Our research group studies how people relearn to walk after a stroke or spinal injury, together with partner clinics.
We need a powered walking frame that rolls round a standing patient, carries part of the body weight in a harness and follows the patient across the floor.

1. We will build 20 a year. Aim for 15,000 euros a frame in parts and outside work.
2. Patients weigh up to 100 kg. Each side must lift with up to 500 N through 400 mm.
3. The support on each side must stay within 50 N of its setting while the body rises and falls 25 mm either way in a step.
4. Either lifting point must take 2,200 N downward, which is a patient's fall on one side. If the lifting drive lets go, the patient must come down no faster than 0.1 m/s.
5. Our harness has two straps, about 700 mm apart, with EN 362 karabiners of 12 mm bar.
6. The frame must follow the patient's own movement, turns included, at up to 0.8 m/s, and stop within 0.5 m.
7. A wheelchair must drive in from behind: 650 mm clear from floor to hip, with nothing on the floor.
8. The patient needs a handrail in front, 950 to 1,250 mm high, that bears 500 N of leaning.
9. Patient and helpers on both sides need a stop button. Without power, one helper must be able to lower the patient and push the frame away.
10. It runs 2.5 hours on a charge at a mean 150 W, indoors on level floors, below 60 V DC.
11. In any position it stays within 1,300 mm long, 1,350 mm wide and 2,200 mm high. It weighs at most 150 kg.
12. We record the lifting force and the patient's movement on each side, and often add instruments. That must not need drilling.

---

**What the loads ask**

Each hook lifts 500 N in use and takes 2,200 N in a fall. The fall sizes the structure. Below, x is the distance ahead of the columns. The hook slides 80 mm either way about x = 392 mm, so the fall acts at up to 472 mm.

**Decisions**

1. **Two columns, joined overhead.** A single mast behind the patient would be simpler, but a fall on one hook, 352 mm off centre, would bend it sideways with 2,200 × 0.352 = 774 N m. With a column on each side the offset is 118 mm, or 260 N m. The columns stand 940 mm apart on two base beams, and the top beam closes the portal. The floor stays open for the wheelchair.

2. **Slotted profile for columns and top beam.** A welded steel portal would need machined rail seats and would fix every position. Aluminium 60 x 60 mm profile takes rails, drivers and later instruments on slot nuts, with no tooling to pay for at 20 a year. The base beams are 60 x 60 x 4 mm steel tube, because wheel posts and threaded bosses are welded to them.

3. **Springs between winch and patient.** Counterweights for 1,000 N would add about 100 kg and break the mass limit. A winch alone would have to correct every step through a stiff rope. So the rope runs under two pulleys on a plate held down by two springs.
   - Each spring gives 81,500 × 5.5⁴ / (8 × 38.5³ × 59) = 2.8 N/mm.
   - The plate moves half as far as the hook and carries twice the rope's pull, so the hook feels 2 × 2.8 / 4 = 1.4 N/mm. A step of 25 mm changes the support by 35 N.
   - Springs and ropes sit outside the columns, which costs width but keeps the lane clear.

4. **Servo, worm reducer and drum on each side.** Rope pull is about 590 N with the arm's own weight, so the 60 mm drum needs 590 × 0.03 = 18 N m. The drive is rated at 35 N m. A fall puts 2,300 × 0.03 = 69 N m on the drum; the servo's 1.5 N m brake holds 75 N m through the 50:1 worm, before friction. The rope is 2.5 mm braided HMPE, rated 9 kN. It suits 40 mm pulleys, on which steel rope would tire.

5. **Cranked arms of solid bar.** The straps are 700 mm apart and the columns 940 mm, so each arm leans inward to bring the hooks to 703 mm. It is 30 x 40 mm S355 bar, welded through at the knee. At its top screw a fall gives bending of 2,200 × 367 / 4,650 = 174 MPa fore and aft and 33 MPa sideways. With 2 MPa of direct load that makes 209 MPa, against a yield of 345 at this thickness. The aluminium bar on top comes nearer its yield of about 240: 2,200 × 226 / 2,600 = 191 MPa at the slider's rear end screws.

6. **A damper beside each column as the back-up.** A second rope needs its own drum and pulleys, and a locking fall arrester leaves the patient hanging. The hydraulic damper runs free up to 0.35 m/s, a speed reached after 0.35² / (2 × 9.81) = 6 mm of free fall. It then holds up to 1.3 kN and lets the patient down at 40 mm/s. One damper can carry the whole patient and an arm, about 1.1 kN. It also slows the arm if the harness lets go and the springs pull up.

7. **The patient steers by walking.** Each hook hangs on a short rail between centring springs, and a draw-wire sensor reads its place. The mean of both sides sets the speed and the difference sets the turn. A joystick would occupy a hand that needs the rail.

8. **Two sprung hub motors among four casters.** Six rigid wheels would leave some off the floor. Each drive wheel therefore slides on an upright rail with 10 mm of travel each way, and its spring and own weight press it down with about 155 N.
   - Assuming friction of 0.7, each tyre grips with about 110 N.
   - Moving off at 0.5 m/s² needs 141 × 0.5 = 71 N plus about 50 N of rolling drag. Two motors give 2 × 6.5 / 0.07 = 186 N.
   - The axles lie 87 mm behind the centred hooks, so the frame turns nearly about the patient.

9. **Handrail on struts from the columns.** A 32 x 3 mm stainless bow plugs into two steel struts. With 500 N at mid-span, taken as simply supported, it sees 500 × 940 / 4 / 1,815 = 65 MPa.

10. **Power off means brakes on.** The three stop buttons sit behind the handrail's front bar and at each column. They drop a safety relay, which opens the contactor and closes all four motor brakes. Latching levers free the brakes by hand. A geared crank kept on each winch shelf pays out 15 mm of rope a turn.

**Making 20 a year**

- Laser-cut and bent steel: gussets, brackets, spring plates, wheel arms and housings. The outline and most holes come in one operation, without dies.
- Sawn bar, tube and profile, drilled in jigs: beams, columns, arms, carriages and stops.
- Turned: drums, pulleys and shafts. The top pulley shaft is 42CrMo4, tempered to 34 HRC, because a fall bends it at the collar with 4,600 × 89 / 785 = 521 MPa.
- Milled: foot brackets and harness hangers.
- Welded before coating: base beams, winch shelves, outriggers, arms and struts. Threads and fits are masked.
- Bought: motors, reducers, drivers, rails, dampers, casters, sensors, battery and switchgear.

**Cables**

With no floor member, power climbs the right column inside its corner voids, crosses the top beam and descends the left column. Sensor leads run in a slotted duct behind each column. The arm's lead hangs in a loop.

**Assembly and service**

1. Fit the sprung wheels and casters under each beam.
2. Load the slot nuts and stand the column on its dowels; add gussets and foot bracket.
3. Fit the winch, spring unit, rail, arm, electrics and damper.
4. Join both sides with top beam and corner brackets; add outriggers and top pulleys.
5. Reeve the ropes, fit the rope guards and join the ropes at the force sensors.
6. Fit the electronics deck, then the handrail.
7. Calibrate the sensors; test stops, hand releases, dampers and overspeed brakes; proof load with a dummy.

The battery box opens from the lane, and its leads unplug.

**Check against the brief**

1. Cost: not costed. Profile and laser-cut parts serve it; the dampers' valves, the motors' hand releases and the drums' overspeed brakes are made to order and work against it.
2. Lift: met. The buffers allow 404 mm, because the top switch ends the winding up to 3.5 mm earlier: 404 - 3.5 = 400.5 mm.
3. Steadiness: 35 N from the springs; rail and pulley friction to be tested.
4. Fall: descent limit missed, strength to be tested. The arm, shaft and pulley bearings (4.6 kN on 5.1 kN static) hold on paper. One weak spot remains, and the fall sizes two more parts:
   - With the damper failed, the outrigger's heel is estimated to yield locally; it needs thicker plate, still to be sized.
   - The upper arm block pulls on its M5 rail screws with about 2,200 × 397 / 184 = 4.7 kN. A shorter carriage, with its blocks 92 mm apart, would make this 9.5 kN. Slot nuts to be pull-tested.
   - The front caster on that side briefly carries up to about 2,200 × 0.83 + 250 = 2.1 kN, with the wheels trailing back and the other front caster unloaded. That asks for 2,100 / 9.81 = 214 kg. Casters for 110 kg would bear twice their load; these have die-cast housings and are rated 220 kg.

   The descent limit is missed at first: the arm reaches 0.35 m/s before the damper's valve shuts, and a slower slip is not braked at all. The 40 mm/s that follows is the damper's specified value, to be tested. Each drum needs an overspeed brake that keeps the rope under 0.04 m/s, since a load on the springs can swing to twice the rope's speed, or 0.08 m/s. Its kind and its place on the winch have to be worked out, for 69 N m at 13 rpm, and then tested. The springs still take the steps, but normal lowering through 400 mm then takes at least 10 s. A parted rope still leaves the 0.35 m/s; whether the limit covers that is a question for the buyer.
5. Harness: met, 18 mm eyes 703 mm apart.
6. Speed: met straight ahead, 110 rpm on 140 mm wheels gives 0.8 m/s. Missed in turns at full speed, where the outer wheel, 470 mm off the middle, must outrun the patient: on a 1 m radius, for example, 0.8 × 1.47 = 1.18 m/s, or 160 rpm. That needs faster hub motors, to be chosen once the buyer has named the tightest turn. Stopping 241 kg with 220 N takes 0.35 m, or 0.36 m with the 4 kg still to come under point 11, plus the brakes' delay; to be tested on the real floor, as is following through turns.
7. Lane: met, about 730 mm with all casters trailing inward. The top beam is 2,000 mm up; at 1,800 mm tall people would have to duck or come in seated. The spring units sit high on the columns, since their upper stops bear on the outriggers.
8. Handrail: met, front bar at 1,132 mm. It sees 65 MPa in the middle; if one side bears it all, the bow sees 500 × 389 / 1,815 = 107 MPa at the strut's mouth. A 1.5 mm wall would see 500 × 389 / 1,047 = 186 MPa there, close to its yield of about 205.
9. Stops and hand lowering: provided. Both columns' buttons face outward, 1,028 mm up, since a helper outside would have to reach round the column to one that faced the lane. Pushing the frame away should take about 50 N, an estimate to be tested.
10. Battery: met, 480 Wh / 150 W = 3.2 h; 54.6 V while charging.
11. Size: met, about 1,175 x 1,200 x 2,120 mm with casters and arms at their worst. Mass is estimated at 126 to 141 kg, and the overspeed brakes and thicker plate of point 4 add about 4 kg; to be weighed.
12. Instruments: met, with force and displacement sensors on each side and free slots.

**Next**

The model that follows doesn't have the drums' overspeed brakes, the outriggers' thicker plate or the faster hub motors yet.

1. Ask the buyer about the rope and the tightest turn.
2. Work out the brakes and the plate, as point 4 asks, and choose the motors, as point 6 asks; all three hold up the model's release.
3. Cost the frame.

design.py (build123d, millimetres) builds the pieces and their assembly, and ends with product, the parts list, where each made piece names the folder of its shop programs. Its other words: bodies: what moves as one, the first standing still; joins: how the copies of a body hold; rolls: how it runs on the floor; cables: drawn only; order: each copy with the way it comes from, and how far; show: about six seconds of the product at work; along: threaded on before the wire is fixed; carries: the load of its use; yearly: how many are made in a year; spec: the ratings, loads, sizes and flows of such a product; tolerances: datums, sizes and fits that matter, by piece. Part 1 of 4:

FILE: design.py
"""Gait rehabilitation walking frame: a rolling portal whose two winch-lifted arms unload a walking patient."""

from collections import defaultdict
from math import cos, degrees, pi, radians, sin, tan

from build123d import *


# x runs forward from the columns, z up from the floor, and u outward from the middle of a column.
UP, DOWN, FORE, AFT, LEFT, RIGHT = (Vector(*v) for v in ((0, 0, 1), (0, 0, -1), (1, 0, 0), (-1, 0, 0), (0, 1, 0), (0, -1, 0)))
BOTH = (-1, 1)
PITCH = {3: 0.5, 4: 0.7, 5: 0.8, 6: 1, 8: 1.25, 10: 1.5, 12: 1.75}
CORE = {3: 2.5, 4: 3.3, 5: 4.2, 6: 5, 8: 6.8, 10: 8.5, 12: 10.2}
CLEAR = {3: 3.4, 4: 4.5, 5: 5.5, 6: 6.6, 8: 9, 10: 10.5, 12: 13}
edge_break = 0.3  # at 45 degrees, on the open cut edges of pieces too large for the tumbler

# Portal: 60 x 60 profile with a 10 mm slot in each face
track, profile = 940, 60
half = profile / 2
slot_mouth, slot_lip, slot_room, slot_depth = 10, 6, 20, 18
void_size, void_at = 15, 20  # the corner voids are the cable ways
portal_top = 2060
column_top = portal_top - profile
end_thread = 30
dowel_d, dowel_long, dowel_proud, dowel_seat, dowel_hole = 4, 12, 4, 3.98, 4.3  # two at each end of a column locate it
dowels, dowel_deep = [(a * 8.5, a * 8.5) for a in BOTH], dowel_long - dowel_proud + 2
corner_leg, corner_t, corner_front, corner_rear, corner_screws = 115, 5, 26, -18, (35, 90)
corner_r, corner_relief, corner_tip = 10, 3, 17  # the bracket's bends end in a round relief, and its tips reach past them

# Base beams: 60 x 60 tube
beam_rear, beam_front, beam_under, beam_wall, beam_r = -360, 740, 180, 4, 6
beam_top, beam_mid = beam_under + profile, beam_under + half
caster_xs, caster_d, caster_trail, caster_width = (-285, 670), 125, 40, 76
caster_turns = {"right rear": 62, "right front": 62, "left rear": 242, "left front": 62}
access_d, cable_hole = 20, 11
loom_x, loom_us, hub_lead_x = -135, (-19, 0, 19), 350  # where cables enter and leave a beam
control_x, box_lead_x = loom_x - 20, -209  # the right wheel's leads drop through the battery box at box_lead_x
entries = {-1: [(loom_x, loom_us[0]), (box_lead_x, loom_us[1]), (loom_x, loom_us[2]), (control_x, loom_us[2])],  # into the beam: minus, hub, plus and control leads
           1: [(loom_x, u) for u in loom_us[:2]]}  # supply and hub leads
risers = {-1: [(-void_at, loom_us[0]), (-void_at, loom_us[2]), (void_at, loom_us[2])], 1: [(-void_at, loom_us[0])]}  # the column's voids that they climb, one lead in each
spare_xs, spare_z = (-222, -137), 218  # two tapped holes in the inner wall of the left beam
jig_x = 140  # a screw closes the tapped hole that holds the wheel post's welding jig
boss_d, boss_hole, boss_chamfer = 16, 16.25, 2  # tapped bosses through the beams, welded in the chamfer and dressed flush
gusset_t, gusset_top, gusset_screws, gusset_bolt_x = 6, 412, (275, 311, 347, 383), -72
foot_width, foot_t, foot_high, foot_long, foot_toe, foot_screws, foot_toe_x = 44, 16, 157, 60, 18, (68, 105, 142), 47

# Drive wheel on its sprung slide
wheel_x, wheel_d, wheel_travel = 305, 140, 10  # off the floor it hangs lower than the casters
wheel_z = wheel_d / 2
hub_d, hub_shoulder, hub_axle_end, axle_flats = 100, 38, 54, 10
hub_release_turn = 40  # a latching lever on the hub's left side frees its brakes, so that the frame can be pushed without power
post_x, post_deep, post_width, post_t, post_under = 126, 46, 56, 4, 40
post_block_z, post_rail, post_pin_x = 102, 120, 28
post_rail_z = post_block_z + 8
fork_t, fork_r, fork_long, fork_top, fork_screws = 5, 10, 56, 147, (17, 14)
wheel_arm_t, wheel_arm_r = 8, 18
wheel_arm_top = fork_top + wheel_arm_t
wheel_spring_x, wheel_buffer_x, seat_t, seat_high = 215, 255, 3, 12
wheel_spring = dict(wire=3.2, outer=27, active_coils=11, free_length=91, ends="closed",  # the tyre presses with 155 N: it grips with 110 N, and the casters stay down
                    fitted_length=beam_top - beam_wall - wheel_arm_top - 2 * seat_t)
pocket_d, pocket_wall, pocket_long = 32, 1.5, profile - beam_wall  # a tube round the spring keeps the hub lead off its coils

# Size 20 profile rail and its block
rail_width, rail_high, rail_pitch, rail_seat = 20, 17.5, 60, 9
block_width, block_high, block_long, block_thread = 44, 30, 78, 6
block_holes = [(a * 16, b * 18) for a in BOTH for b in BOTH]
stop_high, stop_long, stop_seat, stop_sink, buffer_size, buffer_at = 46, 30, 16, 14, 15, 38  # a buffer meets the metal that a block carries, clear of its end caps
stop_reach, stop_buffers = stop_long / 2 + buffer_size, (-14.5, 14.5)  # each stop on a column has two buffers
load_stop_back, load_stop_screws = 29, (4, -18)  # a stop that can take the patient has two screws
nose_wide, nose_long, nose_under = 10, 10, 31  # its metal nose ends their squeeze at 5, with 1.5 of the switch's plunger to spare
switch_deep, switch_wide, switch_back, plunger_lead, plunger_travel = 12, 30, 17, 3.5, 10  # a switch trips ahead of its buffer, and has travel left when that gives
switch_screws, switch_seat = [(a * 9, -9) for a in BOTH], 9  # their heads are sunk, since the arm passes over them

# Winch: 60 mm servo on a size 040 worm reducer
drum_x, drum_z, drum_pitch_d, drum_flange, drum_width = -145, 477, 60, 72, 30
worm_centres, reducer_foot, reducer_hub, reducer_flange = 40, 50, 39, 80
worm_ratio = 50
reducer_feet = [(a * 35, b * 30) for a in BOTH for b in BOTH]
servo_holes = [(35 * cos(radians(a)), 35 * sin(radians(a))) for a in (45, 135, 225, 315)]
shaft_d, key_size, key_depth, washer_t = 18, 6, 3.5, 3  # DIN 6885 keys
shelf_rear, shelf_width, shelf_t, shelf_back_t, shelf_cheek_t, shelf_top, shelf_skirt = -197, 120, 8, 8, 4, 540, 12
shelf_window = 44  # under the reducer
shelf_floor = drum_z - reducer_foot
shelf_screws = (450, 485, 520)
servo_release_turn = 90  # without power, a latching lever frees the servo's brake, and a 1:4 crank in its tail lowers the patient by 15 mm of rope a turn
crank_flats, crank_r, crank_rest = 5, 60, (-66, 30)  # the crank is kept on the shelf

# Rope, pulleys and spring unit
rope_d, sheave_pitch_d, sheave_d, sheave_width = 2.5, 40, 44, 18  # braided HMPE rope, whose makers ask for a pulley of 10 diameters; these have 16
sheave_r = sheave_pitch_d / 2
bearing_bore, bearing_d, bearing_width = 17, 30, 7  # two ball bearings 6903 in each pulley, 5.1 kN static together
bearing_pair = 2 * bearing_width
rope_rear, rope_front, rope_in = drum_x + drum_pitch_d / 2, 75, 70
rope_out = rope_in + sheave_pitch_d
unit_x = (rope_rear + rope_front) / 2
drum_u = rope_in - drum_width / 2
drum_keys = ((0, 56), (rope_in, 20))  # middle and length
top_u, top_z, top_shaft_d = rope_in + sheave_r, 2070, 20
outrigger_t, outrigger_back_t, outrigger_heel, outrigger_screws = 4, 6, 1992, (1910, 1970)
guide_zs, guide_high, guide_t, guide_u, guide_screw = (620, 857, 1280), 50, 3, 27, 12  # the force sensor passes the top bracket, which holds only a cable
cell_z, cell_high, terminal_long = 1870, 38, 22
plate_u, plate_t, plate_half, plate_under, plate_top, plate_pulley_z = 97, 6, 88, 1488, 1574, 1558
plate_pulley_xs = (rope_rear + sheave_r, rope_front - sheave_r)
plate_block_z, plate_travel = plate_under + block_long / 2, (-12, 270)  # the rated 500 N lifts the plate 195; at the top the rope pulls 800 N and the overload switch stops the winding
plate_rail, plate_rail_z = block_long + plate_travel[1] - plate_travel[0] + 2 * buffer_size, plate_block_z + sum(plate_travel) / 2
outrigger_under = plate_rail_z + (plate_rail + stop_long) / 2 + load_stop_back  # the plate's upper stop butts against the outrigger
plate_working = 205  # the rated load and the sink of a step
plate_inner = plate_u - plate_t / 2
spacer_long = rope_out - bearing_width - plate_u - plate_t / 2
spring_pitch, hook_hole, hook_lug = 118, 8.5, 10  # the front spring's coils run clear of the slack-rope switch
spring_xs = [unit_x + a * spring_pitch / 2 for a in BOTH]
anchor_top, anchor_knee, anchor_under, anchor_width, anchor_screws = 1086, 1056, 1000, 50, (1012, 1044)
upper_spares, lower_spares = [(x, 1498) for x in (-56, -43, 0)], [(x, 1072) for x in (-8, 22, 55)]  # spare holes along the plates' edges
stretch_x, stretch_high, stretch_outlet, stretch_screws, stretch_screw_z = -30, 46, -10, (-8, 8), 1075
main_spring = dict(wire=5.5, outer=44, active_coils=59, free_length=385, initial_tension=0, ends="hooks", fitted_length=plate_under - anchor_top)  # 2.8 N/mm each, or 1.4 N/mm at the arm
stud_d, stud_long, stud_thread = 5, 8, 6  # the M3 stud on the end of each draw wire

# Lifting arm
carriage_z, carriage_long, carriage_width, carriage_t, carriage_seat = 1334, 262, 50, 30, 25
carriage_x, carriage_under = half + block_high, carriage_z - carriage_long / 2
carriage_blocks = [a * (carriage_long - block_long) / 2 for a in BOTH]
arm_travel, lug_t, lug_wide, lug_screws, lug_sink = (-114, 290), 12, 30, (-9, 9), 13.5
stop_spacer = 50  # under the lower stop's buffers: the arm lands, and the slack-rope switch trips, before the force sensor reaches its pulley
arm_rail = stop_spacer + lug_t + carriage_long + arm_travel[1] - arm_travel[0] + 2 * buffer_size
arm_rail_top = carriage_z + carriage_long / 2 + arm_travel[1] + buffer_size
rope_travel = (arm_travel[0] + 2 * plate_travel[0], arm_travel[1] + 2 * plate_working)  # rope wound = the arm's rise + twice the spring plate's
arm_deep, arm_wide = 30, 40  # solid bar, welded through at the knee: 210 MPa in a fall of 2,200 N with the slider forward
arm_x = carriage_x + carriage_t + arm_deep / 2
arm_under, arm_knee, arm_lean, arm_screws = 1300, 1455, 37, (8, 46, 84)
arm_clip_z = arm_under + 15
head_t, head_front, head_screws, head_tie_x, head_ties = 20, 205, (-9, 9), 185, (-16, 16)
bar_under, bar_t, bar_width, bar_rear, bar_front = 1632, 20, 50, 90, 544
slope_long = (bar_under - head_t - arm_knee) / cos(radians(arm_lean))
arm_u = -slope_long * sin(radians(arm_lean))

# Safety damper, along each column's inner face: it follows the arm freely up to 0.35 m a second. In a collapse, or if the rope parts, its valve shuts after some 10 mm of fall,
# holds with up to 1,300 N, and lets the patient down at 40 mm a second. It acts both ways: if the harness lets go under load, the springs raise the arm just as slowly
damper_d, damper_rod, damper_long, damper_rod_long, damper_neck = 30, 12, 520, 510, 30
damper_eye, damper_ball, damper_foot_z, damper_head_z = 28, 14, 615, 1320  # ball rod ends, DIN ISO 12240-4 size 10
damper_foot_size, damper_foot_screws = (40, 90, 20), (-25, -55)
damper_u = -half - damper_foot_size[2] - damper_ball / 2
damper_arm_t, damper_arm_screws, damper_arm_edge, damper_arm_window = 10, (0, 60), 15, (36, (40, 1348))
damper_spacer_t = -damper_u - damper_ball / 2 - damper_arm_t - carriage_width / 2

# Hanging slider, on a size 15 miniature rail
slider_x, slider_room, slider_travel = 392, 280, 80
end_t, end_high, end_screw, cover_screw, cover_t = 12, 35, 18, 12, 1.5
end_xs = [slider_x + a * (slider_room + end_t) / 2 for a in BOTH]
mini_long, mini_high, mini_rail, mini_screws = 60, 16, 275, range(-120, 121, 40)
mini_holes = [(a * 12.5, b * 12.5) for a in BOTH for b in BOTH]
slider_buffer, slider_buffer_y, slider_buffer_drop = 10, 14, 21.5  # on a spacer, it meets the hanger
hanger_size, hanger_high, hanger_seat, eye_t, eye_width, eye_r, eye_drop = 40, 17, 12.5, 8, 30, 14, 34
eye_d, eye_chamfer = 18, 1.5  # it takes an EN 362 karabiner of 12 mm bar
buffer_spacer = (slider_room - hanger_size) / 2 - slider_travel - slider_buffer
rod_d, rod_drop, rod_sink, wire_y, wire_drop = 10, 25, 11.2, 8, 19
centring_spring = dict(wire=1, outer=14, active_coils=27, free_length=205, ends="closed",
                       fitted_length=(slider_room - hanger_size) / 2)
sensor_long, sensor_high, sensor_screw = 26, 32, 19
sensor_x = end_xs[0] - (end_t + sensor_long) / 2
transmitter_x, transmitter_screw, transmitter_y, ear_t = 184, 37, 375, 3

# Handrail
grip_d, grip_wall, strut_d, strut_wall, strut_long, strut_angle = 32, 3, 38, 3.5, 450, 49
strut_bore = grip_d + 0.4  # bored for the bow
strut_chamfer = 0.5  # on the rim, where a hand slides off the bow
bow_knee, bow_front, bow_radii, bow_inside, bow_bolt = (535, 1085), (750, 1132), (64, 120), 100, 50
channel_z, channel_high, channel_width, channel_deep, channel_t = 541, 154, 70, 38, 4
channel_screws, shoe_screws, shoe_jacks = (-56, 0, 56), (-60, 60), (-45, 45)
shoe_face, shoe_deep, shoe_width, shoe_hole = half + 36, 16, 60, 14
shoe_screw_x = shoe_face - half - shoe_deep / 2
shoe_play, shoe_way = channel_width - 2 * channel_t - shoe_width, 20  # screws draw the shoe to the left flange, and set screws in the right one take up the play
grip_stop_screw, grip_stop_ear, grip_stop_way = 36, 20, 8  # the patient's stop button lies behind the bow's front bar
strut_way = Vector(cos(radians(strut_angle)), 0, sin(radians(strut_angle)))
strut_foot = Vector(shoe_face, 0, bow_knee[1] - (bow_knee[0] - shoe_face) * tan(radians(strut_angle)))

# Electrics
box_x, box_long, box_outer, box_high, box_t = -238, 236, 50, 162, 1.5
box_width = 150
box_u, box_rear, box_under = box_outer - box_width / 2, box_x - box_long / 2, beam_top + box_t
box_top = box_under + box_high
saddle_x, saddle_long, saddle_drop, saddle_screws, saddle_screw_z = -248, 206, 33, (-88, 0, 88), 220
door_screws, door_screw_y, door_flange = (-55, 55), box_width / 2 - 14, 22
battery_x, battery_u, battery_size, battery_feet = -259, -16, (86, 124, 125), [(a * 30, b * 53) for a in BOTH for b in BOTH]
din_x, din_z, din_long, din_size, din_studs = -164, 330, 80, (35, 7.5), (-30, 30)  # top-hat rail, EN 60715, on the box's outer wall
din_gear = {"Fuse block": (-177, (52, 72, 65)), "Safety relay": (-139.5, (22.5, 99, 114.5))}  # x; width, height and depth
floor_gear = {"Contactor": (-326, -58, LEFT), "Minus bar": (-165, -60, FORE)}  # x, u, and the line of their two screws
contactor_d, contactor_high, contactor_studs, minus_bar_size, gear_screw = 40, 58, 12, (70, 22, 24), 23
main_fuse_at, main_fuse_size = (22, 285), (70, 28, 30)  # u and height on the rear wall
main_switch_at, main_switch_size, main_switch_hole, main_switch_studs = (-40, 356), (72, 72, 32), 59, 18
main_switch_screws = [(a * 27.5, b * 27.5) for a in BOTH for b in BOTH]
panel_hole, box_panel = 22.5, {"Reset button": (22, 380), "Charging socket": (22, 344)}
clinch_hole, clinch_d, flush_stud_hole = 5.4, 7.9, 4  # self-clinching nut and stud M4
wheel_driver_size, wheel_driver_screw, wheel_driver_xs = (100, 76, 34), 55, (-293, -204)
servo_driver_z, servo_driver_size, servo_driver_screw = 738, (126, 40, 160), 86
duct_x, duct_size, duct_z, duct_long, duct_pitch, duct_screws = -80, 25, 1614, 580, 15, (-225, -75, 75, 225)
button_x, button_screw = -72, (anchor_screws[1] - anchor_screws[0]) / 2  # each button's plate shares the lower spring plate's screws
junction_z, junction_screw = 1955, 32
clip_t, clip_reach, clip_lift, clip_z, low_clip_z = 1.6, 12, 4.5, 1640, 800  # cable clips
deck_t, deck_half, deck_ends, deck_screws = 5, 42, (-335, 320), (-318, -140, 305)
deck_top = portal_top + deck_t
converter_ys, converter_size, radio_y, radio_size = (-209, 249), (74, 58, 44), 162, (74, 70, 48)
terminal_ys, terminal_size, module_ear = (-274, 76), (70, 30, 17), 5.5
board_y, board_size, board_t, board_lift = -40, (76, 120), 1.6, 8
board_holes = [(a * 34, b * 56) for a in BOTH for b in BOTH]
board_plugs = {"right junction": -38, "right force": -18, "left force": -2, "left junction": 18, "radio": 39}  # along its rear edge
board_supply_x, board_bus_x = 18, -18  # at its right and left ends


# Features, for use inside BuildPart
def slab(xs, ys, zs, mode=Mode.ADD):
    """A box between its limits."""
    with Locations([(min(xs), min(ys), min(zs))]):
        Box(abs(xs[1] - xs[0]), abs(ys[1] - ys[0]), abs(zs[1] - zs[0]), align=Align.MIN, mode=mode)


def across(size):
    return -size / 2, size / 2


def rods(d, points, way, length, mode=Mode.ADD):
    with Locations(*[Plane(origin=p, z_dir=way) for p in points]):
        Cylinder(d / 2, length, align=(Align.CENTER, Align.CENTER, Align.MIN), mode=mode)


def holes(d, points, way, depth):
    rods(d, points, way, depth, Mode.SUBTRACT)


def blind_holes(d, points, way, depth):
    """They end in the drill's point."""
    holes(d, points, way, depth)
    with Locations(*[Plane(origin=Vector(p) + way * depth, z_dir=way) for p in points]):
        Cone(d / 2, 0, 0.3 * d, align=(Align.CENTER, Align.CENTER, Align.MIN), mode=Mode.SUBTRACT)


def blind_threads(m, points, way, depth):
    holes(m, points, way, depth)
    holes(CORE[m], points, way, depth + 2.5 * PITCH[m])


def outline(corners, plane=Plane.XY):
    """A sketch through (a, b) corners; (a, b, r) is a rounded one."""
    with BuildSketch(plane) as sketch:
        with BuildLine():
            Polyline(*[c[:2] for c in corners], close=True)
        make_face()
        for a, b, r in (c for c in corners if len(c) == 3):
            fillet(sketch.vertices().sort_by_distance((a, b, 0))[0], r)
    return sketch.sketch


def turned(corners, mode=Mode.ADD):
    """Revolves (radius, z) corners about z."""
    revolve(outline(corners, Plane.XZ), Axis.Z, mode=mode)


def channel(width, deep, t, plane=Plane.XY):
    """The section of a bent U: its back lies on a = 0, its flanges reach a = deep, inner radius t."""
    w = width / 2
    return outline([(deep, w), (0, w, 2 * t), (0, -w, 2 * t), (deep, -w), (deep, t - w), (t, t - w, t), (t, w - t, t), (deep, w - t)], plane)


def angle(long, high, t, r, plane=Plane.XY):
    """The section of a bent L with its outer corner at the origin and legs to a = long and b = high."""
    a, b = t * long / abs(long), t * high / abs(high)
    return outline([(long, 0), (0, 0, r + t), (0, high), (a, high), (a, b, r), (long, b)], plane)


def flat_plate(corners, t, openings=()):
    """A cut plate about z = 0, with holes (d, points)."""
    with BuildPart() as part:
        extrude(outline(corners), t / 2, dir=UP, both=True)
        for d, points in openings:
            holes(d, [(a, b, -t) for a, b in points], UP, 2 * t)
    return part.part


def outer_faces(part, axis):
    """The flat faces that lie outermost, at the low and at the high end of an axis."""
    levels = part.faces().filter_by(axis).group_by(axis)
    return levels[0], levels[-1]


def open_edges(part, axes):
    """The square edges that a hand meets, on the faces that lie outermost along these axes; round holes are left out."""
    normals = defaultdict(list)
    for face in part.faces():
        for edge in face.edges():
            normals[edge].append(face.normal_at(edge @ 0.5))
    outer = {e for axis in axes for faces in outer_faces(part, axis) for e in faces.edges()}
    return [e for e, pair in normals.items() if e in outer and not e.is_closed and abs(pair[0].dot(pair[1])) < 0.5]


def edges_broken(blank, axes=(Axis.X, Axis.Y, Axis.Z)):
    with BuildPart() as part:
        add(blank)
        chamfer(open_edges(part.part, axes), edge_break)
    return part.part


def rounded(xs, ys, r):
    return [(xs[0], ys[0], r), (xs[1], ys[0], r), (xs[1], ys[1], r), (xs[0], ys[1], r)]


def ring(bore, d, long):
    with BuildPart() as part:
        turned([(bore / 2, 0), (d / 2, 0), (d / 2, long), (bore / 2, long)])
    return part.part


def box_section(wide, high, wall, r, plane=Plane.XY):
    with BuildSketch(plane) as sketch:
        RectangleRounded(wide, high, r)
        RectangleRounded(wide - 2 * wall, high - 2 * wall, r - wall, mode=Mode.SUBTRACT)
    return sketch.sketch


def slotted_section():
    lip, floor = half - slot_lip, half - slot_depth
    flank = [(half + 1, slot_mouth / 2), (lip, slot_mouth / 2), (lip, slot_room / 2), (floor + 2, slot_room / 2), (floor, slot_room / 2 - 2)]
    with BuildSketch() as sketch:
        RectangleRounded(profile, profile, 3)
        with PolarLocations(0, 4):
            Polygon(*flank, *[(a, -b) for a, b in reversed(flank)], align=None, mode=Mode.SUBTRACT)
        with GridLocations(2 * void_at, 2 * void_at, 2, 2):
            RectangleRounded(void_size, void_size, 1.5, mode=Mode.SUBTRACT)
        Circle(CORE[12] / 2, mode=Mode.SUBTRACT)
    return sketch.sketch


# Frame
def beam_tube():
    with BuildPart() as part:
        extrude(box_section(profile, profile, beam_wall, beam_r, Plane.YZ.offset(beam_rear)), beam_front - beam_rear)
    return part.part


def base_beam_drilled(side):
    """side is -1 on the right, under the battery box, and 1 on the left, under a wheel driver."""
    with BuildPart() as part:
        add(edges_broken(beam_tube(), [Axis.X]))
        top = [(CLEAR[12], [(0, 0)]), (access_d, [(x, 0) for x in caster_xs]), (boss_hole, [(half + foot_toe_x, 0)]), (CLEAR[6], [(wheel_spring_x, 0)]), (6, [(jig_x, 0)]),
               (cable_hole, [(x, side * u) for x, u in risers[side] + entries[side]]), (dowel_hole, dowels)]
        under = [(access_d, [(0, 0)]), (CLEAR[12], [(x, 0) for x in caster_xs]), (boss_hole, [(half + foot_toe_x, 0)]), (pocket_d + 0.25, [(wheel_spring_x, 0)]),
                 (4, [(wheel_buffer_x, 0)]), (cable_hole, [(hub_lead_x, 0)])]
        for way, wall in ((DOWN, top), (UP, under)):
            for d, points in wall:
                holes(d, [(x, y, -half * way.Z) for x, y in points], way, beam_wall + 1)
        holes(boss_hole, [(gusset_bolt_x, -half, 0)], LEFT, profile)
        if side < 0:
            holes(4, [(saddle_x + x, -half, saddle_screw_z - beam_mid) for x in saddle_screws], LEFT, beam_wall)
        else:
            holes(4, [(wheel_driver_xs[1] + a * wheel_driver_screw, 0, half) for a in BOTH], DOWN, beam_wall)
            holes(6, [(x, -half, spare_z - beam_mid) for x in spare_xs], LEFT, beam_wall)
    return part.part


def open_beam_holes(side):
    """Size, mouth and way in of the holes that nothing fills or covers."""
    key_holes = [(access_d, Vector(x, 0, half), DOWN) for x in caster_xs] + [(access_d, Vector(0, 0, -half), UP)]
    return key_holes + [(6, Vector(x, -half, spare_z - beam_mid), LEFT) for x in spare_xs if side > 0]


def make_base_beam(side):
    with BuildPart() as part:
        add(base_beam_drilled(side))
        for d, mouth, way in open_beam_holes(side):
            with Locations(Plane(mouth, z_dir=-way)):
                CounterSinkHole(d / 2, d / 2 + edge_break, beam_wall, counter_sink_angle=90)
    return part.part


def make_right_base_beam():
    return make_base_beam(-1)


def make_left_base_beam():
    return make_base_beam(1)


def make_beam_boss():
    with BuildPart() as part:
        rods(boss_d, [(0, 0, -half)], UP, profile)
        chamfer(part.edges().filter_by(GeomType.CIRCLE), boss_chamfer)
        for a in BOTH:
            blind_threads(8, [(0, 0, a * half)], DOWN * a, 16)
    return part.part


def column_blank():
    with BuildPart() as part:
        extrude(slotted_section(), column_top - beam_top)
    return part.part


def make_column():
    with BuildPart() as part:
        add(edges_broken(column_blank(), [Axis.Z]))
        holes(12, [(0, 0, 0)], UP, end_thread)
        for z, way in ((0, UP), (column_top - beam_top, DOWN)):
            blind_holes(dowel_seat, [(x, y, z) for x, y in dowels], way, dowel_deep)
    return part.part


def top_beam_blank():
    with BuildPart() as part:
        extrude(slotted_section(), track / 2 + half, both=True)
    return part.part


def make_top_beam():
    with BuildPart() as part:
        add(edges_broken(top_beam_blank(), [Axis.Z]))
        for a in BOTH:
            holes(12, [(0, 0, a * (track / 2 + half))], DOWN * a, end_thread)
            holes(cable_hole, [(x, half, a * (track / 2 + u)) for x, u in risers[a]], RIGHT, profile)
            blind_holes(dowel_hole, [(x, half, a * track / 2 + y) for x, y in dowels], RIGHT, dowel_proud + 2)
    return part.part


def make_foot_gusset():
    heel, notch, front, low, knee = -104, -40, 20, beam_under + 4, beam_top + 6
    corners = [(heel, low, 3), (notch, low, 3), (notch, knee, 4), (front, knee, 3), (front, gusset_top, 3), (-48, gusset_top, 3), (heel, knee, 10)]
    return flat_plate(corners, gusset_t, [(CLEAR[8], [(gusset_bolt_x, beam_mid), *[(0, z) for z in gusset_screws]])])


def make_foot_bracket():
    corners = [(0, 0), (foot_long, 0), (foot_long, foot_toe, 2), (34, foot_toe, 10), (foot_t, 40, 10), (foot_t, foot_high, 2), (0, foot_high)]
    with BuildPart() as part:
        extrude(outline(corners, Plane.XZ), foot_width / 2, both=True)
        holes(CLEAR[8], [(0, 0, z) for z in foot_screws], FORE, foot_t)
        holes(CLEAR[8], [(foot_toe_x, 0, 0)], UP, foot_toe)
    return part.part


def make_corner_bracket():
    """It holds the portal's corner shut against the arm's load inboard and the four falls of rope outboard."""
    bend, deep = corner_r + corner_t, corner_front - corner_rear
    start = bend + corner_relief
    with BuildPart() as part:
        extrude(outline([(bend, bend), (corner_leg, bend), (corner_leg, corner_tip), (corner_tip, corner_leg), (bend, corner_leg)]), corner_t, dir=UP)
        holes(2 * corner_relief, [(bend, bend, 0)], UP, corner_t)
        extrude(angle(bend + 1, deep, corner_t, corner_r, Plane.XZ.offset(-start)), corner_leg - start, dir=LEFT)
        extrude(angle(bend + 1, deep, corner_t, corner_r, Plane.YZ.offset(start)), corner_leg - start, dir=FORE)
        holes(CLEAR[8], [(0, s, corner_front) for s in corner_screws], FORE, corner_t)
        holes(CLEAR[8], [(s, 0, corner_front) for s in corner_screws], LEFT, corner_t)
    return part.part


# Drive wheel suspension
sleeve_bore, sleeve_d, sleeve_long = 7, 10, post_width - 2 * post_t - 0.3
post_pin_z = post_block_z - block_long / 2 - wheel_travel - sleeve_d / 2
wheel_arm_x = post_x + post_t + block_high
fork_holes = [(a * fork_screws[0], b * fork_screws[1]) for a in BOTH for b in BOTH]


def make_wheel_post():
    with BuildPart() as part:
        extrude(channel(post_width, post_deep, post_t, Plane.XY.offset(post_under)), beam_under - post_under, dir=UP)
        fillet(part.edges().filter_by(Axis.Y).group_by(Axis.X)[-1].group_by(Axis.Z)[0], 8)
        holes(CLEAR[6], [(0, 0, post_rail_z + a * rail_pitch / 2) for a in BOTH], FORE, post_t)
        holes(CLEAR[6], [(post_pin_x, -post_width / 2, post_pin_z)], LEFT, post_width)
    return part.part


def make_stop_sleeve():
    return ring(sleeve_bore, sleeve_d, sleeve_long)


def make_spring_pocket():
    return ring(pocket_d - 2 * pocket_wall, pocket_d, pocket_long)


def make_wheel_arm():
    """Its origin is the outer corner of the bend."""
    with BuildPart() as part:
        extrude(angle(wheel_x + fork_long / 2 - wheel_arm_x, post_block_z - 28 - wheel_arm_top, wheel_arm_t, wheel_arm_r, Plane.XZ), block_width / 2, both=True)
        holes(CLEAR[5], [(0, y, post_block_z + z - wheel_arm_top) for y, z in block_holes], FORE, wheel_arm_t)
        holes(CLEAR[6], [(wheel_spring_x - wheel_arm_x, 0, 0)], DOWN, wheel_arm_t)
        holes(6, [(wheel_x + x - wheel_arm_x, y, 0) for x, y in fork_holes], DOWN, wheel_arm_t)
    return part.part


def make_fork_cheek():
    """Half of the fork, at +y; its origin is the wheel's axis, and its slot takes the flats of the axle."""
    high, tip, slot, width = fork_top - wheel_z, -18, axle_flats + 0.3, hub_shoulder + fork_t
    flank = [(fork_long / 2, high), (fork_long / 2, 42, 10), (17, 14, 10), (17, tip, 5)]
    with BuildPart() as part:
        extrude(angle(0.25 - width, tip - high, fork_t, fork_r, Plane((0, width, high), x_dir=LEFT, z_dir=FORE)), fork_long / 2, both=True)
        extrude(outline(flank + [(-c[0], *c[1:]) for c in reversed(flank)], Plane.XZ), width + 1, both=True, mode=Mode.INTERSECT)
        with BuildSketch(Plane.XZ):
            Circle(6.05)
            Rectangle(slot, 20, mode=Mode.INTERSECT)
            Rectangle(slot, -2 * tip, align=(Align.CENTER, Align.MAX))
        extrude(amount=width + 1, both=True, mode=Mode.SUBTRACT)
        holes(CLEAR[6], [(x, y, high) for x, y in fork_holes if y > 0], DOWN, fork_t)
    return part.part


def make_spring_seat():
    r, spigot = wheel_spring["outer"] / 2, wheel_spring["outer"] / 2 - wheel_spring["wire"] - 0.5
    with BuildPart() as part:
        turned([(3, 0), (r, 0), (r, seat_t), (spigot, seat_t), (spigot, seat_high - 1), (spigot - 1, seat_high), (3, seat_high)])
    return part.part


def make_coil(spring):
    return ring(spring["outer"] - 2 * spring["wire"], spring["outer"], spring["fitted_length"])


def make_wheel_spring():
    return make_coil(wheel_spring)


# Winch
def make_shelf_floor():
    return flat_plate(rounded((shelf_rear, -half), across(shelf_width), 1), shelf_t,
                      [(CLEAR[6], [crank_rest, *[(drum_x + x, y) for x, y in reducer_feet]]), (shelf_window, [(drum_x, 0)])])


def make_shelf_back():
    return flat_plate(rounded(across(shelf_width), (shelf_floor, shelf_top), 1), shelf_back_t, [(CLEAR[8], [(0, z) for z in shelf_screws])])


def make_shelf_cheek():
    low, rim = shelf_floor - shelf_skirt, shelf_floor + 7
    return flat_plate([(shelf_rear, low, 2), (-half, low, 2), (-half, shelf_top, 2), (-59, shelf_top, 3), (-95, rim, 6), (shelf_rear, rim, 4)], shelf_cheek_t)


foot_nut_size = (17, 10, 6)


def make_foot_nut():
    """It lies on the reducer's foot, whose end wall keeps it from turning."""
    long, wide, high = foot_nut_size
    with BuildPart() as part:
        slab(across(long), across(wide), (0, high))
        holes(6, [(0, 0, 0)], UP, high)
    return part.part


shaft_ends, shaft_collar_d, shaft_r = (1 - reducer_hub, drum_u + drum_width - 1), 25, shaft_d / 2 - 0.01
drum_flange_t, drum_barrel, keyway_top = 4, drum_pitch_d - rope_d, shaft_d / 2 + key_size - key_depth + 0.3
anchor_pin_d, anchor_pin_long, anchor_pin_seat, anchor_pin_x = 6, 20, 5.98, -20  # the rope's spliced eye lies round a smooth pin, in a pocket across the barrel
anchor_floor, anchor_r, anchor_lip, anchor_wide, drum_anchor_z = 12.5, 32, 6, 4, 23.5  # 4.5 of room behind the pin; the rope leaves over a round lip
washer_d = 40


def make_drum_shaft():
    a, b = shaft_ends
    with BuildPart() as part:
        turned([(0, a), (shaft_r - 1, a), (shaft_r, a + 1), (shaft_r, reducer_hub), (shaft_collar_d / 2, reducer_hub), (shaft_collar_d / 2, drum_u),
                (shaft_r, drum_u), (shaft_r, b - 1), (shaft_r - 1, b), (0, b)])
        for z, long in drum_keys:
            with BuildSketch(Plane.YZ.offset(shaft_d / 2 - key_depth)):
                with Locations((0, z)):
                    SlotOverall(long, key_size, rotation=90)
            extrude(amount=key_size, mode=Mode.SUBTRACT)
        blind_threads(6, [(0, 0, a)], UP, 14)
        blind_threads(6, [(0, 0, b)], DOWN, 14)
    return part.part


def anchor_pocket():
    """What a disc cutter takes from the barrel: a hollow floor between two round lips, which run out just clear of the turned face."""
    with BuildSketch() as core:
        Circle(drum_barrel / 2 + 0.1)
        with Locations((-anchor_floor - anchor_r, 0)):
            Circle(anchor_r, mode=Mode.SUBTRACT)
        fillet([v for v in core.vertices() if abs(v.Y) > 1], anchor_lip)
    with BuildSketch() as pocket:
        Rectangle(drum_flange, drum_flange, align=(Align.MAX, Align.CENTER))
        add(core.sketch, mode=Mode.SUBTRACT)
    return pocket.sketch


def make_drum():
    bore, r, barrel = shaft_d / 2, drum_flange / 2, drum_barrel / 2
    with BuildPart() as part:
        turned([(bore + 0.5, 0), (r, 0), (r, drum_flange_t), (barrel, drum_flange_t), (barrel, drum_width - drum_flange_t), (r, drum_width - drum_flange_t),
                (r, drum_width), (bore + 0.5, drum_width), (bore, drum_width - 0.5), (bore, 0.5)])
        slab((0, keyway_top), across(key_size), (0, drum_width), Mode.SUBTRACT)
        extrude(Pos(0, 0, drum_anchor_z) * anchor_pocket(), anchor_wide / 2, both=True, mode=Mode.SUBTRACT)
        holes(anchor_pin_seat, [(anchor_pin_x, 0, 0)], UP, drum_width)
    return part.part


def make_end_washer():
    with BuildPart() as part:
        rods(washer_d, [(0, 0, 0)], UP, washer_t)
        holes(CLEAR[6], [(0, 0, 0)], UP, washer_t)
    return part.part


# Rope path
guide_x, guide_flange = rope_rear + half, 26


def make_guide_bracket():
    """Its origin is the middle of the column's rear face; its leg lies at +y."""
    with BuildPart() as part:
        extrude(angle(guide_x - guide_flange / 2, -guide_u - 14, guide_t, guide_t, Plane((0, guide_u, 0))), guide_high / 2, dir=UP, both=True)
        fillet(part.edges().filter_by(Axis.Y).group_by(Axis.X)[0], 14)
        holes(CLEAR[6], [(0, 0, a * guide_screw) for a in BOTH], AFT, guide_t)
        holes(CLEAR[6], [(guide_x, guide_u, 0)], RIGHT, guide_t)
    return part.part


guide_eye, guide_stem, guide_boss, guide_bore = rope_in - guide_u, 11, 8, 4.5
guide_long = guide_eye + 7


def make_rope_guide():
    r = guide_stem / 2
    with BuildPart() as part:
        turned([(0, 0), (guide_flange / 2, 0), (guide_flange / 2, guide_boss - 2), (r, guide_boss + 4), (r, guide_long - 1), (r - 1, guide_long), (0, guide_long)])
        blind_threads(6, [(0, 0, 0)], UP, 15)
        holes(guide_bore, [(-r, 0, guide_eye)], FORE, guide_stem)
    return part.part


def make_outrigger_back():
    w, tongue = half - outrigger_t, 18
    flank = [(w, portal_top), (w, outrigger_heel), (tongue, outrigger_heel - 12), (tongue, outrigger_under, 2)]
    return flat_plate(flank + [(-c[0], *c[1:]) for c in reversed(flank)], outrigger_back_t, [(CLEAR[8], [(0, z) for z in outrigger_screws]), (CLEAR[12], [(0, portal_top - half)])])


def make_outrigger_cheek():
    """Drawn in u and height."""
    boss = 17
    corners = [(half, portal_top), (half + 10, portal_top), (top_u - 10, top_z + boss, 10), (top_u + boss, top_z + boss, 16), (top_u + boss, top_z - 10, 10),
               (half + 12, outrigger_heel), (half, outrigger_heel)]
    return flat_plate(corners, outrigger_t, [(top_shaft_d + 1, [(top_u, top_z)])])


journal_d, journal_long, top_shaft_r = bearing_bore - 0.01, bearing_pair - 0.3, top_shaft_d / 2 - 0.015
top_shoulder = (rope_front - rope_rear - bearing_pair) / 2
shaft_flange_d, shaft_flange_t, shaft_flat, shaft_flat_deep = 24, 4, 8, 1.5


def make_pulley_shaft():
    """It goes in from the front, up to its flange; a set screw on the floor of the notch keeps it there and from turning. Tempered to 34 HRC, it bears a fall's 520 MPa."""
    seat, r, end, stop = journal_d / 2, top_shaft_r, top_shoulder + journal_long, half - unit_x
    flank = [(0, end), (seat - 0.5, end), (seat, end - 0.5), (seat, top_shoulder), (r, top_shoulder)]
    flange = [(r, stop + shaft_flange_t), (shaft_flange_d / 2, stop + shaft_flange_t), (shaft_flange_d / 2, stop), (r, stop)]
    with BuildPart() as part:
        turned(flank + flange + [(a, -z) for a, z in reversed(flank)])
        slab((top_shaft_d / 2 - shaft_flat_deep, top_shaft_d), across(top_shaft_d), [z - unit_x for z in across(shaft_flat)], Mode.SUBTRACT)
        for a in BOTH:
            blind_threads(10, [(0, 0, a * end)], DOWN * a, 17)
    return part.part


collar_d, collar_long = 30, profile - 2 * outrigger_t


def make_shaft_collar():
    r, end = top_shaft_d / 2, collar_long / 2
    with BuildPart() as part:
        turned([(r, 0.5 - end), (r + 0.5, -end), (collar_d / 2, -end), (collar_d / 2, end), (r + 0.5, end), (r, end - 0.5)])
        holes(6, [(collar_d / 2, 0, 0)], AFT, collar_d / 2)
    return part.part


groove_r, sheave_lip, sheave_grip = 1.5, 26, 0.012  # an N7 seat for the turning outer rings
sheave_back = -bearing_width - 1.5
sheave_face = sheave_back + sheave_width
circlip_d, circlip_groove, circlip_t = 31.4, 1.3, 1.2  # DIN 472 for a 30 bore


def make_sheave():
    """The two bearings go in from +z, against the lip, and a circlip follows them."""
    a, b, r, seat, root = sheave_back, sheave_face, sheave_d / 2, (bearing_d - sheave_grip) / 2, sheave_r - rope_d / 2
    with BuildPart() as part:
        turned([(sheave_lip / 2, a), (r - 1, a), (r, a + 1), (r, b - 1), (r - 1, b), (seat + 0.5, b), (seat, b - 0.5), (seat, -bearing_width), (sheave_lip / 2, -bearing_width)])
        with BuildSketch(Plane.XZ):
            with Locations((root + 5, 0)):
                SlotOverall(10, 2 * groove_r)
        revolve(axis=Axis.Z, mode=Mode.SUBTRACT)
        holes(circlip_d, [(0, 0, bearing_width)], UP, circlip_groove)
    return part.part


guard_t, guard_r, guard_wide, guard_leg, guard_pin = 1.5, sheave_d / 2 + 1, 20, 17, sheave_d / 2 + 3.5
axle_washer_t = 2


def make_rope_guard():
    """It keeps a slack rope in the groove; its origin is the outer corner of the bend."""
    with BuildPart() as part:
        extrude(angle(-guard_r - guard_t - guard_wide / 2, -guard_leg, guard_t, guard_t, Plane.XZ), guard_wide / 2, both=True)
        fillet(part.edges().filter_by(Axis.Z).group_by(Axis.X)[0], guard_wide / 2 - 1)
        holes(CLEAR[10], [(-guard_r - guard_t, 0, 0)], DOWN, guard_t)
    return part.part


spacer_bore, spacer_d = 10.2, 20


def make_pulley_spacer():
    """A collar on the plate, and a journal for the pulley's bearings; the axle screw clamps them through it."""
    bore, seat, end = spacer_bore / 2, journal_d / 2, spacer_long + journal_long
    with BuildPart() as part:
        turned([(bore, 0), (spacer_d / 2, 0), (spacer_d / 2, spacer_long), (seat, spacer_long), (seat, end - 0.5), (seat - 0.5, end), (bore, end)])
    return part.part


# Spring unit
def hook_edge(z, way):
    """The corners of a plate's edge at height z, with a lug toward each spring."""
    return [c for x in spring_xs for c in ((x - hook_lug, z), (x - hook_lug, z + way * hook_lug, 5), (x + hook_lug, z + way * hook_lug, 5), (x + hook_lug, z))]


hook_sink = (hook_hole - main_spring["wire"]) / 2 - 0.4


def upper_plate_blank():
    rear, front = unit_x - plate_half, unit_x + plate_half
    corners = [(rear, plate_under, 3), *hook_edge(plate_under, -1), (front, plate_under, 3), (front, plate_top, 12), (rear, plate_top, 12)]
    return flat_plate(corners, plate_t, [(hook_hole, [(x, plate_under + hook_sink) for x in spring_xs]), (CLEAR[10], [(x, plate_pulley_z) for x in plate_pulley_xs]),
                                         (CLEAR[5], [(x, plate_block_z + z) for x, z in block_holes]), (5, [(x, plate_pulley_z - guard_pin) for x in plate_pulley_xs]),
                                         (CLEAR[6], upper_spares)])


def make_upper_spring_plate():
    with BuildPart() as part:
        add(upper_plate_blank())
        blind_threads(3, [(stretch_x, plate_under, 0)], LEFT, stud_thread + 1)  # for the stretch sensor's wire
    return part.part


def make_lower_spring_plate():
    rear, front, w = unit_x - plate_half + 6, unit_x + plate_half, anchor_width / 2
    corners = [(rear, anchor_top, 6), *hook_edge(anchor_top, 1), (front, anchor_top, 12), (front, anchor_knee, 12), (w, anchor_knee, 4), (w, anchor_under, 4),
               (-w, anchor_under, 4), (-w, anchor_knee, 4), (rear, anchor_knee, 6)]
    return flat_plate(corners, plate_t, [(hook_hole, [(x, anchor_top - hook_sink) for x in spring_xs]), (CLEAR[8], [(0, z) for z in anchor_screws]),
                                         (CLEAR[4], [(stretch_x + x, stretch_screw_z) for x in stretch_screws]), (CLEAR[6], lower_spares)])


standoff_t, anchor_t, anchor_z = plate_inner - half - block_high, (plate_inner - half) / 2, (anchor_under + anchor_knee) / 2


def make_plate_standoff():
    with BuildPart() as part:
        slab(across(block_width), across(block_long), (0, standoff_t))
        holes(CLEAR[5], [(x, y, 0) for x, y in block_holes], UP, standoff_t)
    return part.part


def make_anchor_block():
    with BuildPart() as part:
        slab(across(anchor_width), across(anchor_knee - anchor_under), (0, anchor_t))
        holes(CLEAR[8], [(0, z - anchor_z, 0) for z in anchor_screws], UP, anchor_t)
    return part.part


def make_main_spring():
    return make_coil(main_spring)


def make_rail_stop():
    """It lies on z = 0 with its buffers toward +y."""
    with BuildPart() as part:
        slab(across(block_width), across(stop_long), (0, stop_high))
        holes(CLEAR[8], [(0, 0, 0)], UP, stop_high)
        holes(stop_sink, [(0, 0, stop_seat)], UP, stop_high)
        blind_threads(4, [(x, stop_long / 2, buffer_at) for x in stop_buffers], RIGHT, 8)
        blind_threads(4, [(x, y, stop_high) for x, y in switch_screws], DOWN, 11)
    return part.part


def make_load_stop():
    """It lies like the rail stop, with its nose between two buffers."""
    face = stop_long / 2
    with BuildPart() as part:
        slab(across(block_width), (-load_stop_back, face), (0, stop_high))
        slab(across(nose_wide), (face, face + nose_long), (nose_under, stop_high))
        holes(CLEAR[8], [(0, y, 0) for y in load_stop_screws], UP, stop_high)
        holes(stop_sink, [(0, y, stop_seat) for y in load_stop_screws], UP, stop_high)
        blind_threads(4, [(x, face, buffer_at) for x in stop_buffers], RIGHT, 8)
        blind_threads(4, [(x, y, stop_high) for x, y in switch_screws], DOWN, 11)
    return part.part


# Lifting arm
carriage_holes = [(x, c + y) for c in carriage_blocks for x, y in block_holes]


def make_carriage():
    """It lies with its back on z = 0; y is up."""
    with BuildPart() as part:
        slab(across(carriage_width), across(carriage_long), (0, carriage_t))
        holes(CLEAR[5], [(x, y, 0) for x, y in carriage_holes], UP, carriage_t)
        holes(9.5, [(x, y, carriage_seat) for x, y in carriage_holes], UP, carriage_t)
        holes(8, [(0, y, 0) for y in arm_screws], UP, carriage_t)
        blind_threads(6, [(x, -carriage_long / 2, rope_front - carriage_x) for x in lug_screws], LEFT, 15)
        for a in BOTH:  # for the damper's arm, on whichever side is the inner one
            blind_threads(8, [(a * carriage_width / 2, y, carriage_t / 2) for y in damper_arm_screws], AFT * a, 17)
    return part.part


def make_damper_foot():
    """It lies on z = 0; its origin is under the damper's eye, and y is up."""
    wide, long, t = damper_foot_size
    with BuildPart() as part:
        slab(across(wide), (wide / 2 - long, wide / 2), (0, t))
        holes(10, [(0, 0, 0)], UP, t)
        holes(CLEAR[8], [(0, y, 0) for y in damper_foot_screws], UP, t)
    return part.part

damper_pad = (carriage_z + damper_arm_screws[0] - damper_arm_edge, carriage_z + damper_arm_screws[1] + damper_arm_edge)


def make_damper_arm():
    """Drawn in x and height; it reaches back from the carriage to the damper's eye."""
    edge, front, (low, high) = damper_arm_edge, carriage_x + carriage_t, damper_pad
    corners = [(-edge, damper_head_z - edge, 10), (front, low, 4), (front, high, 4), (carriage_x, high, 10), (-edge, damper_head_z + edge, 10)]
    screws, (window, middle) = [(carriage_x + carriage_t / 2, carriage_z + z) for z in damper_arm_screws], damper_arm_window
    return flat_plate(corners, damper_arm_t, [(10, [(0, damper_head_z)]), (CLEAR[8], screws), (window, [middle])])


def make_damper_spacer():
    with BuildPart() as part:
        slab(across(carriage_t), [z - carriage_z for z in damper_pad], (0, damper_spacer_t))
        holes(CLEAR[8], [(0, y, 0) for y in damper_arm_screws], UP, damper_spacer_t)
    return part.part


def rope_lug_blank():
    return flat_plate(rounded((-carriage_width / 2, rope_in + 10), across(lug_wide), 4), lug_t, [(CLEAR[6], [(rope_in, 0)])])


def make_rope_lug():
    """Its screws are sunk, since its underside lands on the lower stop."""
    with BuildPart() as part:
        add(rope_lug_blank())
        with Locations(*[Plane((u, 0, -lug_t / 2), z_dir=DOWN) for u in lug_screws]):
            CounterSinkHole(CLEAR[6] / 2, lug_sink / 2, lug_t, counter_sink_angle=90)
    return part.part


def make_arm_post(side):
    """The upright of the cranked arm; side is -1 on the right and 1 on the left."""
    long = arm_knee - arm_under
    with BuildPart() as part:
        slab(across(arm_deep), across(arm_wide), (0, long + arm_wide))
        split(bisect_by=Plane((0, 0, long), z_dir=(0, -side * tan(radians(arm_lean / 2)), 1)), keep=Keep.BOTTOM)
        holes(CLEAR[8], [(-arm_deep / 2, 0, carriage_z + z - arm_under) for z in arm_screws], FORE, arm_deep)
        blind_threads(6, [(0, -side * arm_wide / 2, arm_clip_z - arm_under)], LEFT * side, 12)  # for the cable clip
    return part.part


def make_right_arm_post():
    return make_arm_post(-1)


def make_left_arm_post():
    return make_arm_post(1)


def make_arm_slope():
    """It leans toward +y when its lower mitre sits on the post."""
    with BuildPart() as part:
        slab(across(arm_deep), across(arm_wide), (-arm_wide, slope_long + arm_wide))
        split(bisect_by=Plane((0, 0, 0), z_dir=(0, -tan(radians(arm_lean / 2)), 1)), keep=Keep.TOP)
        split(bisect_by=Plane((0, 0, slope_long), z_dir=(0, -tan(radians(arm_lean)), 1)), keep=Keep.BOTTOM)
    return part.part


def make_arm_head():
    with BuildPart() as part:
        slab((bar_rear - 2, head_front), across(bar_width + 5), across(head_t))
        holes(8, [(arm_x, y, head_t / 2) for y in head_screws], DOWN, head_t)
        holes(CLEAR[8], [(head_tie_x, y, head_t / 2) for y in head_ties], DOWN, head_t)
    return part.part


def arm_bar_blank():
    with BuildPart() as part:
        slab((bar_rear, bar_front), across(bar_width), (0, bar_t))
    return part.part


def make_arm_bar():
    with BuildPart() as part:
        add(edges_broken(arm_bar_blank(), [Axis.X]))
        holes(CLEAR[8], [(arm_x, y, 0) for y in head_screws], UP, bar_t)
        holes(8, [(head_tie_x, y, 0) for y in head_ties], UP, bar_t)
        holes(CLEAR[5], [(x, a * end_screw, 0) for x in end_xs for a in BOTH], UP, bar_t)
        blind_threads(5, [(transmitter_x + a * transmitter_screw, 0, bar_t) for a in BOTH], DOWN, 11)
        blind_threads(6, [(bar_rear, 0, bar_t / 2)], FORE, 12)
        blind_threads(4, [(sensor_x, a * sensor_screw, 0) for a in BOTH], UP, 10)
        blind_threads(3, [(slider_x + x, 0, 0) for x in mini_screws], UP, 7)
    return part.part


def make_slider_end():
    """It hangs from z = 0; +x is its outer face."""
    with BuildPart() as part:
        slab(across(end_t), across(bar_width), (-end_high, 0))
        blind_threads(5, [(0, a * end_screw, 0) for a in BOTH], DOWN, 12)
        blind_threads(4, [(0, a * cover_screw, -end_high) for a in BOTH], UP, 7.5)
        holes(4, [(-end_t / 2, slider_buffer_y, -slider_buffer_drop)], FORE, end_t)
        holes(CLEAR[5], [(-end_t / 2, 0, -rod_drop)], FORE, end_t)
        with Locations(Plane((end_t / 2, 0, -rod_drop), z_dir=FORE)):
            CounterSinkHole(CLEAR[5] / 2, rod_sink / 2, end_t, counter_sink_angle=90)
        holes(stud_d + 1, [(-end_t / 2, -wire_y, -wire_drop)], FORE, end_t)  # the draw wire's stud passes here
    return part.part


def slider_cover_blank():
    """Its floor lies on z = 0; a tongue at each end is screwed under the end plates."""
    with BuildPart() as part:
        extrude(channel(bar_width, end_high + cover_t - 0.5, cover_t, Plane((0, 0, 0), x_dir=UP, z_dir=FORE)), slider_room / 2 - 0.5, both=True)
        slab(across(slider_room + 2 * end_t), across(bar_width - 12), (0, cover_t))
        with BuildSketch():
            RectangleRounded(2 * slider_travel + eye_width + 12, eye_t + 4, 3)
        extrude(amount=cover_t, mode=Mode.SUBTRACT)
        holes(CLEAR[4], [(x - slider_x, a * cover_screw, 0) for x in end_xs for a in BOTH], UP, cover_t)
    return part.part


def make_slider_cover():
    return edges_broken(slider_cover_blank())


def make_hanger():
    """It hangs from z = 0, under the slider's block; the harness hooks into its eye."""
    w, low = eye_width / 2, -eye_drop - eye_width / 2
    with BuildPart() as part:
        slab(across(hanger_size), across(hanger_size), (-hanger_high, 0))
        extrude(outline([(-w, -hanger_high), (-w, low, eye_r), (w, low, eye_r), (w, -hanger_high)], Plane.XZ), eye_t / 2, both=True)
        for a in BOTH:
            with Locations(Plane((0, a * eye_t / 2, -eye_drop), z_dir=LEFT * a)):
                CounterSinkHole(eye_d / 2, eye_d / 2 + eye_chamfer, eye_t, counter_sink_angle=90)
            blind_threads(3, [(-a * hanger_size / 2, a * wire_y, mini_high - wire_drop)], FORE * a, stud_thread + 1)  # for the draw wire, whichever end is the rear
        holes(rod_d + 1, [(-hanger_size / 2, 0, mini_high - rod_drop)], FORE, hanger_size)
        holes(CLEAR[3], [(x, y, 0) for x, y in mini_holes], DOWN, hanger_high)
        holes(6.5, [(x, y, -hanger_seat) for x, y in mini_holes], DOWN, hanger_high - hanger_seat)
    return part.part


def make_spring_rod():
    with BuildPart() as part:
        rods(rod_d, [(0, 0, -slider_room / 2)], UP, slider_room)
        for a in BOTH:
            blind_threads(5, [(0, 0, a * slider_room / 2)], DOWN * a, 10)
    return part.part


def make_centring_spring():
    return make_coil(centring_spring)


# Handrail
def make_strut_channel():
    with BuildPart() as part:
        extrude(channel(channel_width, channel_deep, channel_t), channel_high / 2, dir=UP, both=True)
        holes(CLEAR[8], [(0, 0, z) for z in channel_screws], FORE, channel_t)
        holes(CLEAR[8], [(shoe_screw_x, channel_width / 2, z) for z in shoe_screws], RIGHT, channel_t)
        holes(6, [(shoe_screw_x, -channel_width / 2, z) for z in shoe_jacks], LEFT, channel_t)
    return part.part


def make_strut_shoe():
    with BuildPart() as part:
        slab(across(shoe_deep), across(shoe_width), across(channel_high - 8))
        blind_threads(8, [(0, shoe_width / 2, z) for z in shoe_screws], RIGHT, 16)
        holes(shoe_hole, [(-shoe_deep / 2, 0, z) for z in channel_screws[::2]], FORE, shoe_deep)  # a key reaches the channel's screws
        holes(shoe_way, [(-shoe_deep / 2, 0, 0)], FORE, shoe_deep)  # the stop button's lead comes down the strut and through here
    return part.part


def make_strut():
    r, bore, floor = strut_d / 2, strut_bore / 2, strut_long - bow_inside - 1
    with BuildPart() as part:
        turned([(r - strut_wall, -strut_d), (r, -strut_d), (r, strut_long - strut_chamfer), (r - strut_chamfer, strut_long), (bore + 1, strut_long), (bore, strut_long - 1), (bore, floor), (r - strut_wall, floor)])
        split(bisect_by=Plane((0, 0, 0), z_dir=(tan(radians(strut_angle)), 0, 1)), keep=Keep.TOP)
        holes(CLEAR[6], [(0, -strut_d / 2, strut_long - bow_bolt)], LEFT, strut_d)
    return part.part


bow_start, bow_pin = (strut_foot + strut_way * (strut_long - s) for s in (bow_inside, bow_bolt))
bow_side = [(bow_start.X, bow_start.Z), bow_knee, bow_front]
bow_corners = [Vector(x, -track / 2, z) for x, z in bow_side] + [Vector(x, track / 2, z) for x, z in reversed(bow_side)]
bow_bends, bow_middle = [*bow_radii, *reversed(bow_radii)], Vector(bow_front[0], 0, bow_front[1])
grip_stop_holes = [(grip_stop_way, 0), *[(4, a * grip_stop_screw) for a in BOTH]]


def make_handrail_bow():
    with BuildPart() as part:
        with BuildLine() as path:
            for kind, points in rounded_way(bow_corners, bow_bends):
                Line(*points) if kind == "line" else ThreePointArc(*points)
        with BuildSketch(Plane(bow_corners[0], z_dir=strut_way)):
            Circle(grip_d / 2)
            Circle(grip_d / 2 - grip_wall, mode=Mode.SUBTRACT)
        sweep(path=path.line)
        holes(CLEAR[6], [bow_pin + LEFT * (a * track - strut_d) / 2 for a in BOTH], LEFT, strut_d)
        for d, y in grip_stop_holes:
            holes(d, [bow_middle + Vector(-grip_d / 2, y, 0)], FORE, grip_d / 2)
    return part.part


def rounded_way(corners, radii):
    """Lines (start, end) and arcs (start, middle, end) along corners, each rounded as far as its neighbours allow."""
    out, here = [], corners[0]
    for k, (corner, r) in enumerate(zip(corners[1:-1], radii), 1):
        back, on = (corners[k - 1] - corner).normalized(), (corners[k + 1] - corner).normalized()
        turn = pi - radians(back.get_angle(on))
        if turn < 1e-3:
            continue
        cut = min(r * tan(turn / 2), (here - corner).length, (corners[k + 1] - corner).length)
        start, end = corner + back * cut, corner + on * cut
        if (start - here).length > 0.01:
            out.append(("line", (here, start)))
        out.append(("arc", (start, corner + (back + on).normalized() * cut * tan(turn / 4), end)))
        here = end
    return out + [("line", (here, corners[-1]))] * ((corners[-1] - here).length > 0.01)


# Housings of the electrics
battery_screws = [(battery_x + x, battery_u + u) for x, u in battery_feet]  # x and u, in the floor
floor_screws = [(x + a * gear_screw * line.X, u + a * gear_screw * line.Y) for x, u, line in floor_gear.values() for a in BOTH]
wall_screws = [(main_switch_at[0] + u, main_switch_at[1] + z) for u, z in main_switch_screws] + [(main_fuse_at[0], main_fuse_at[1] + a * gear_screw) for a in BOTH]  # u and height


def battery_box_blank():
    """A deep tray on its side, open toward +y; its origin is the middle of the box."""
    bend, deep, y = 2 * box_t, box_width, -box_width / 2
    floor, lid, mid = -box_high / 2, box_high / 2, box_under + box_high / 2
    with BuildPart() as part:
        extrude(channel(box_long, deep, box_t, Plane((0, y, 0), x_dir=LEFT, z_dir=UP)), lid - bend, both=True)
        extrude(channel(box_high, deep, box_t, Plane((0, y, 0), x_dir=LEFT, z_dir=FORE)), box_long / 2 - bend, both=True)
        for a in BOTH:  # top and floor reach over the end walls to close the corners
            slab(across(box_long), (y + bend + box_t, -y), (a * lid, a * (lid - box_t)))
            slab((a * box_long / 2, a * (box_long / 2 - box_t)), (y + bend + box_t, -y), across(box_high - 2 * box_t - 1))
            holes(CLEAR[4], [(a * box_long / 2, door_screw_y, z) for z in door_screws], AFT * a, box_t)
        for d, points in ((panel_hole, box_panel.values()), (main_switch_hole, [main_switch_at]), (CLEAR[4], wall_screws)):
            holes(d, [(-box_long / 2, box_u - u, z - mid) for u, z in points], FORE, box_t)
        for d, points in ((CLEAR[5], battery_screws), (CLEAR[4], floor_screws), (cable_hole, entries[-1])):
            holes(d, [(x - box_x, box_u - u, floor) for x, u in points], UP, box_t)
        holes(cable_hole, [(box_lead_x - box_x, box_u - u, lid) for u in loom_us[1:]], DOWN, box_t)
        holes(clinch_hole, [(wheel_driver_xs[0] + a * wheel_driver_screw - box_x, box_u, lid) for a in BOTH], DOWN, box_t)
        holes(flush_stud_hole, [(din_x + x - box_x, y, din_z - mid) for x in din_studs], LEFT, box_t)
    return part.part


def make_battery_box():
    return edges_broken(battery_box_blank())


door_play = 0.7  # at each end, for two bends and the coat; the free end walls spring in under the screws
door_long = box_long - 2 * (box_t + door_play)


def battery_door_blank():
    """Its outside lies on y = 0 and its flanges point to -y."""
    with BuildPart() as part:
        extrude(channel(door_long, door_flange, box_t, Plane((0, 0, 0), x_dir=RIGHT, z_dir=UP)), box_high / 2 - box_t - 0.5, both=True)
        holes(clinch_hole, [(-door_long / 2, door_screw_y - box_width / 2, z) for z in door_screws], FORE, door_long)
    return part.part


def make_battery_door():
    return edges_broken(battery_door_blank())


def make_box_saddle():
    """Its origin is its outer corner, above the beam's outer face."""
    with BuildPart() as part:
        extrude(angle(profile, -saddle_drop - box_t, box_t, box_t, Plane.YZ), saddle_long / 2, both=True)
        holes(CLEAR[4], [(x, 0, saddle_screw_z - box_under) for x in saddle_screws], LEFT, box_t)
        holes(cable_hole + 1, [(x - saddle_x, half + box_t - u, 0) for x, u in entries[-1] if x < loom_x], DOWN, box_t)
    return part.part
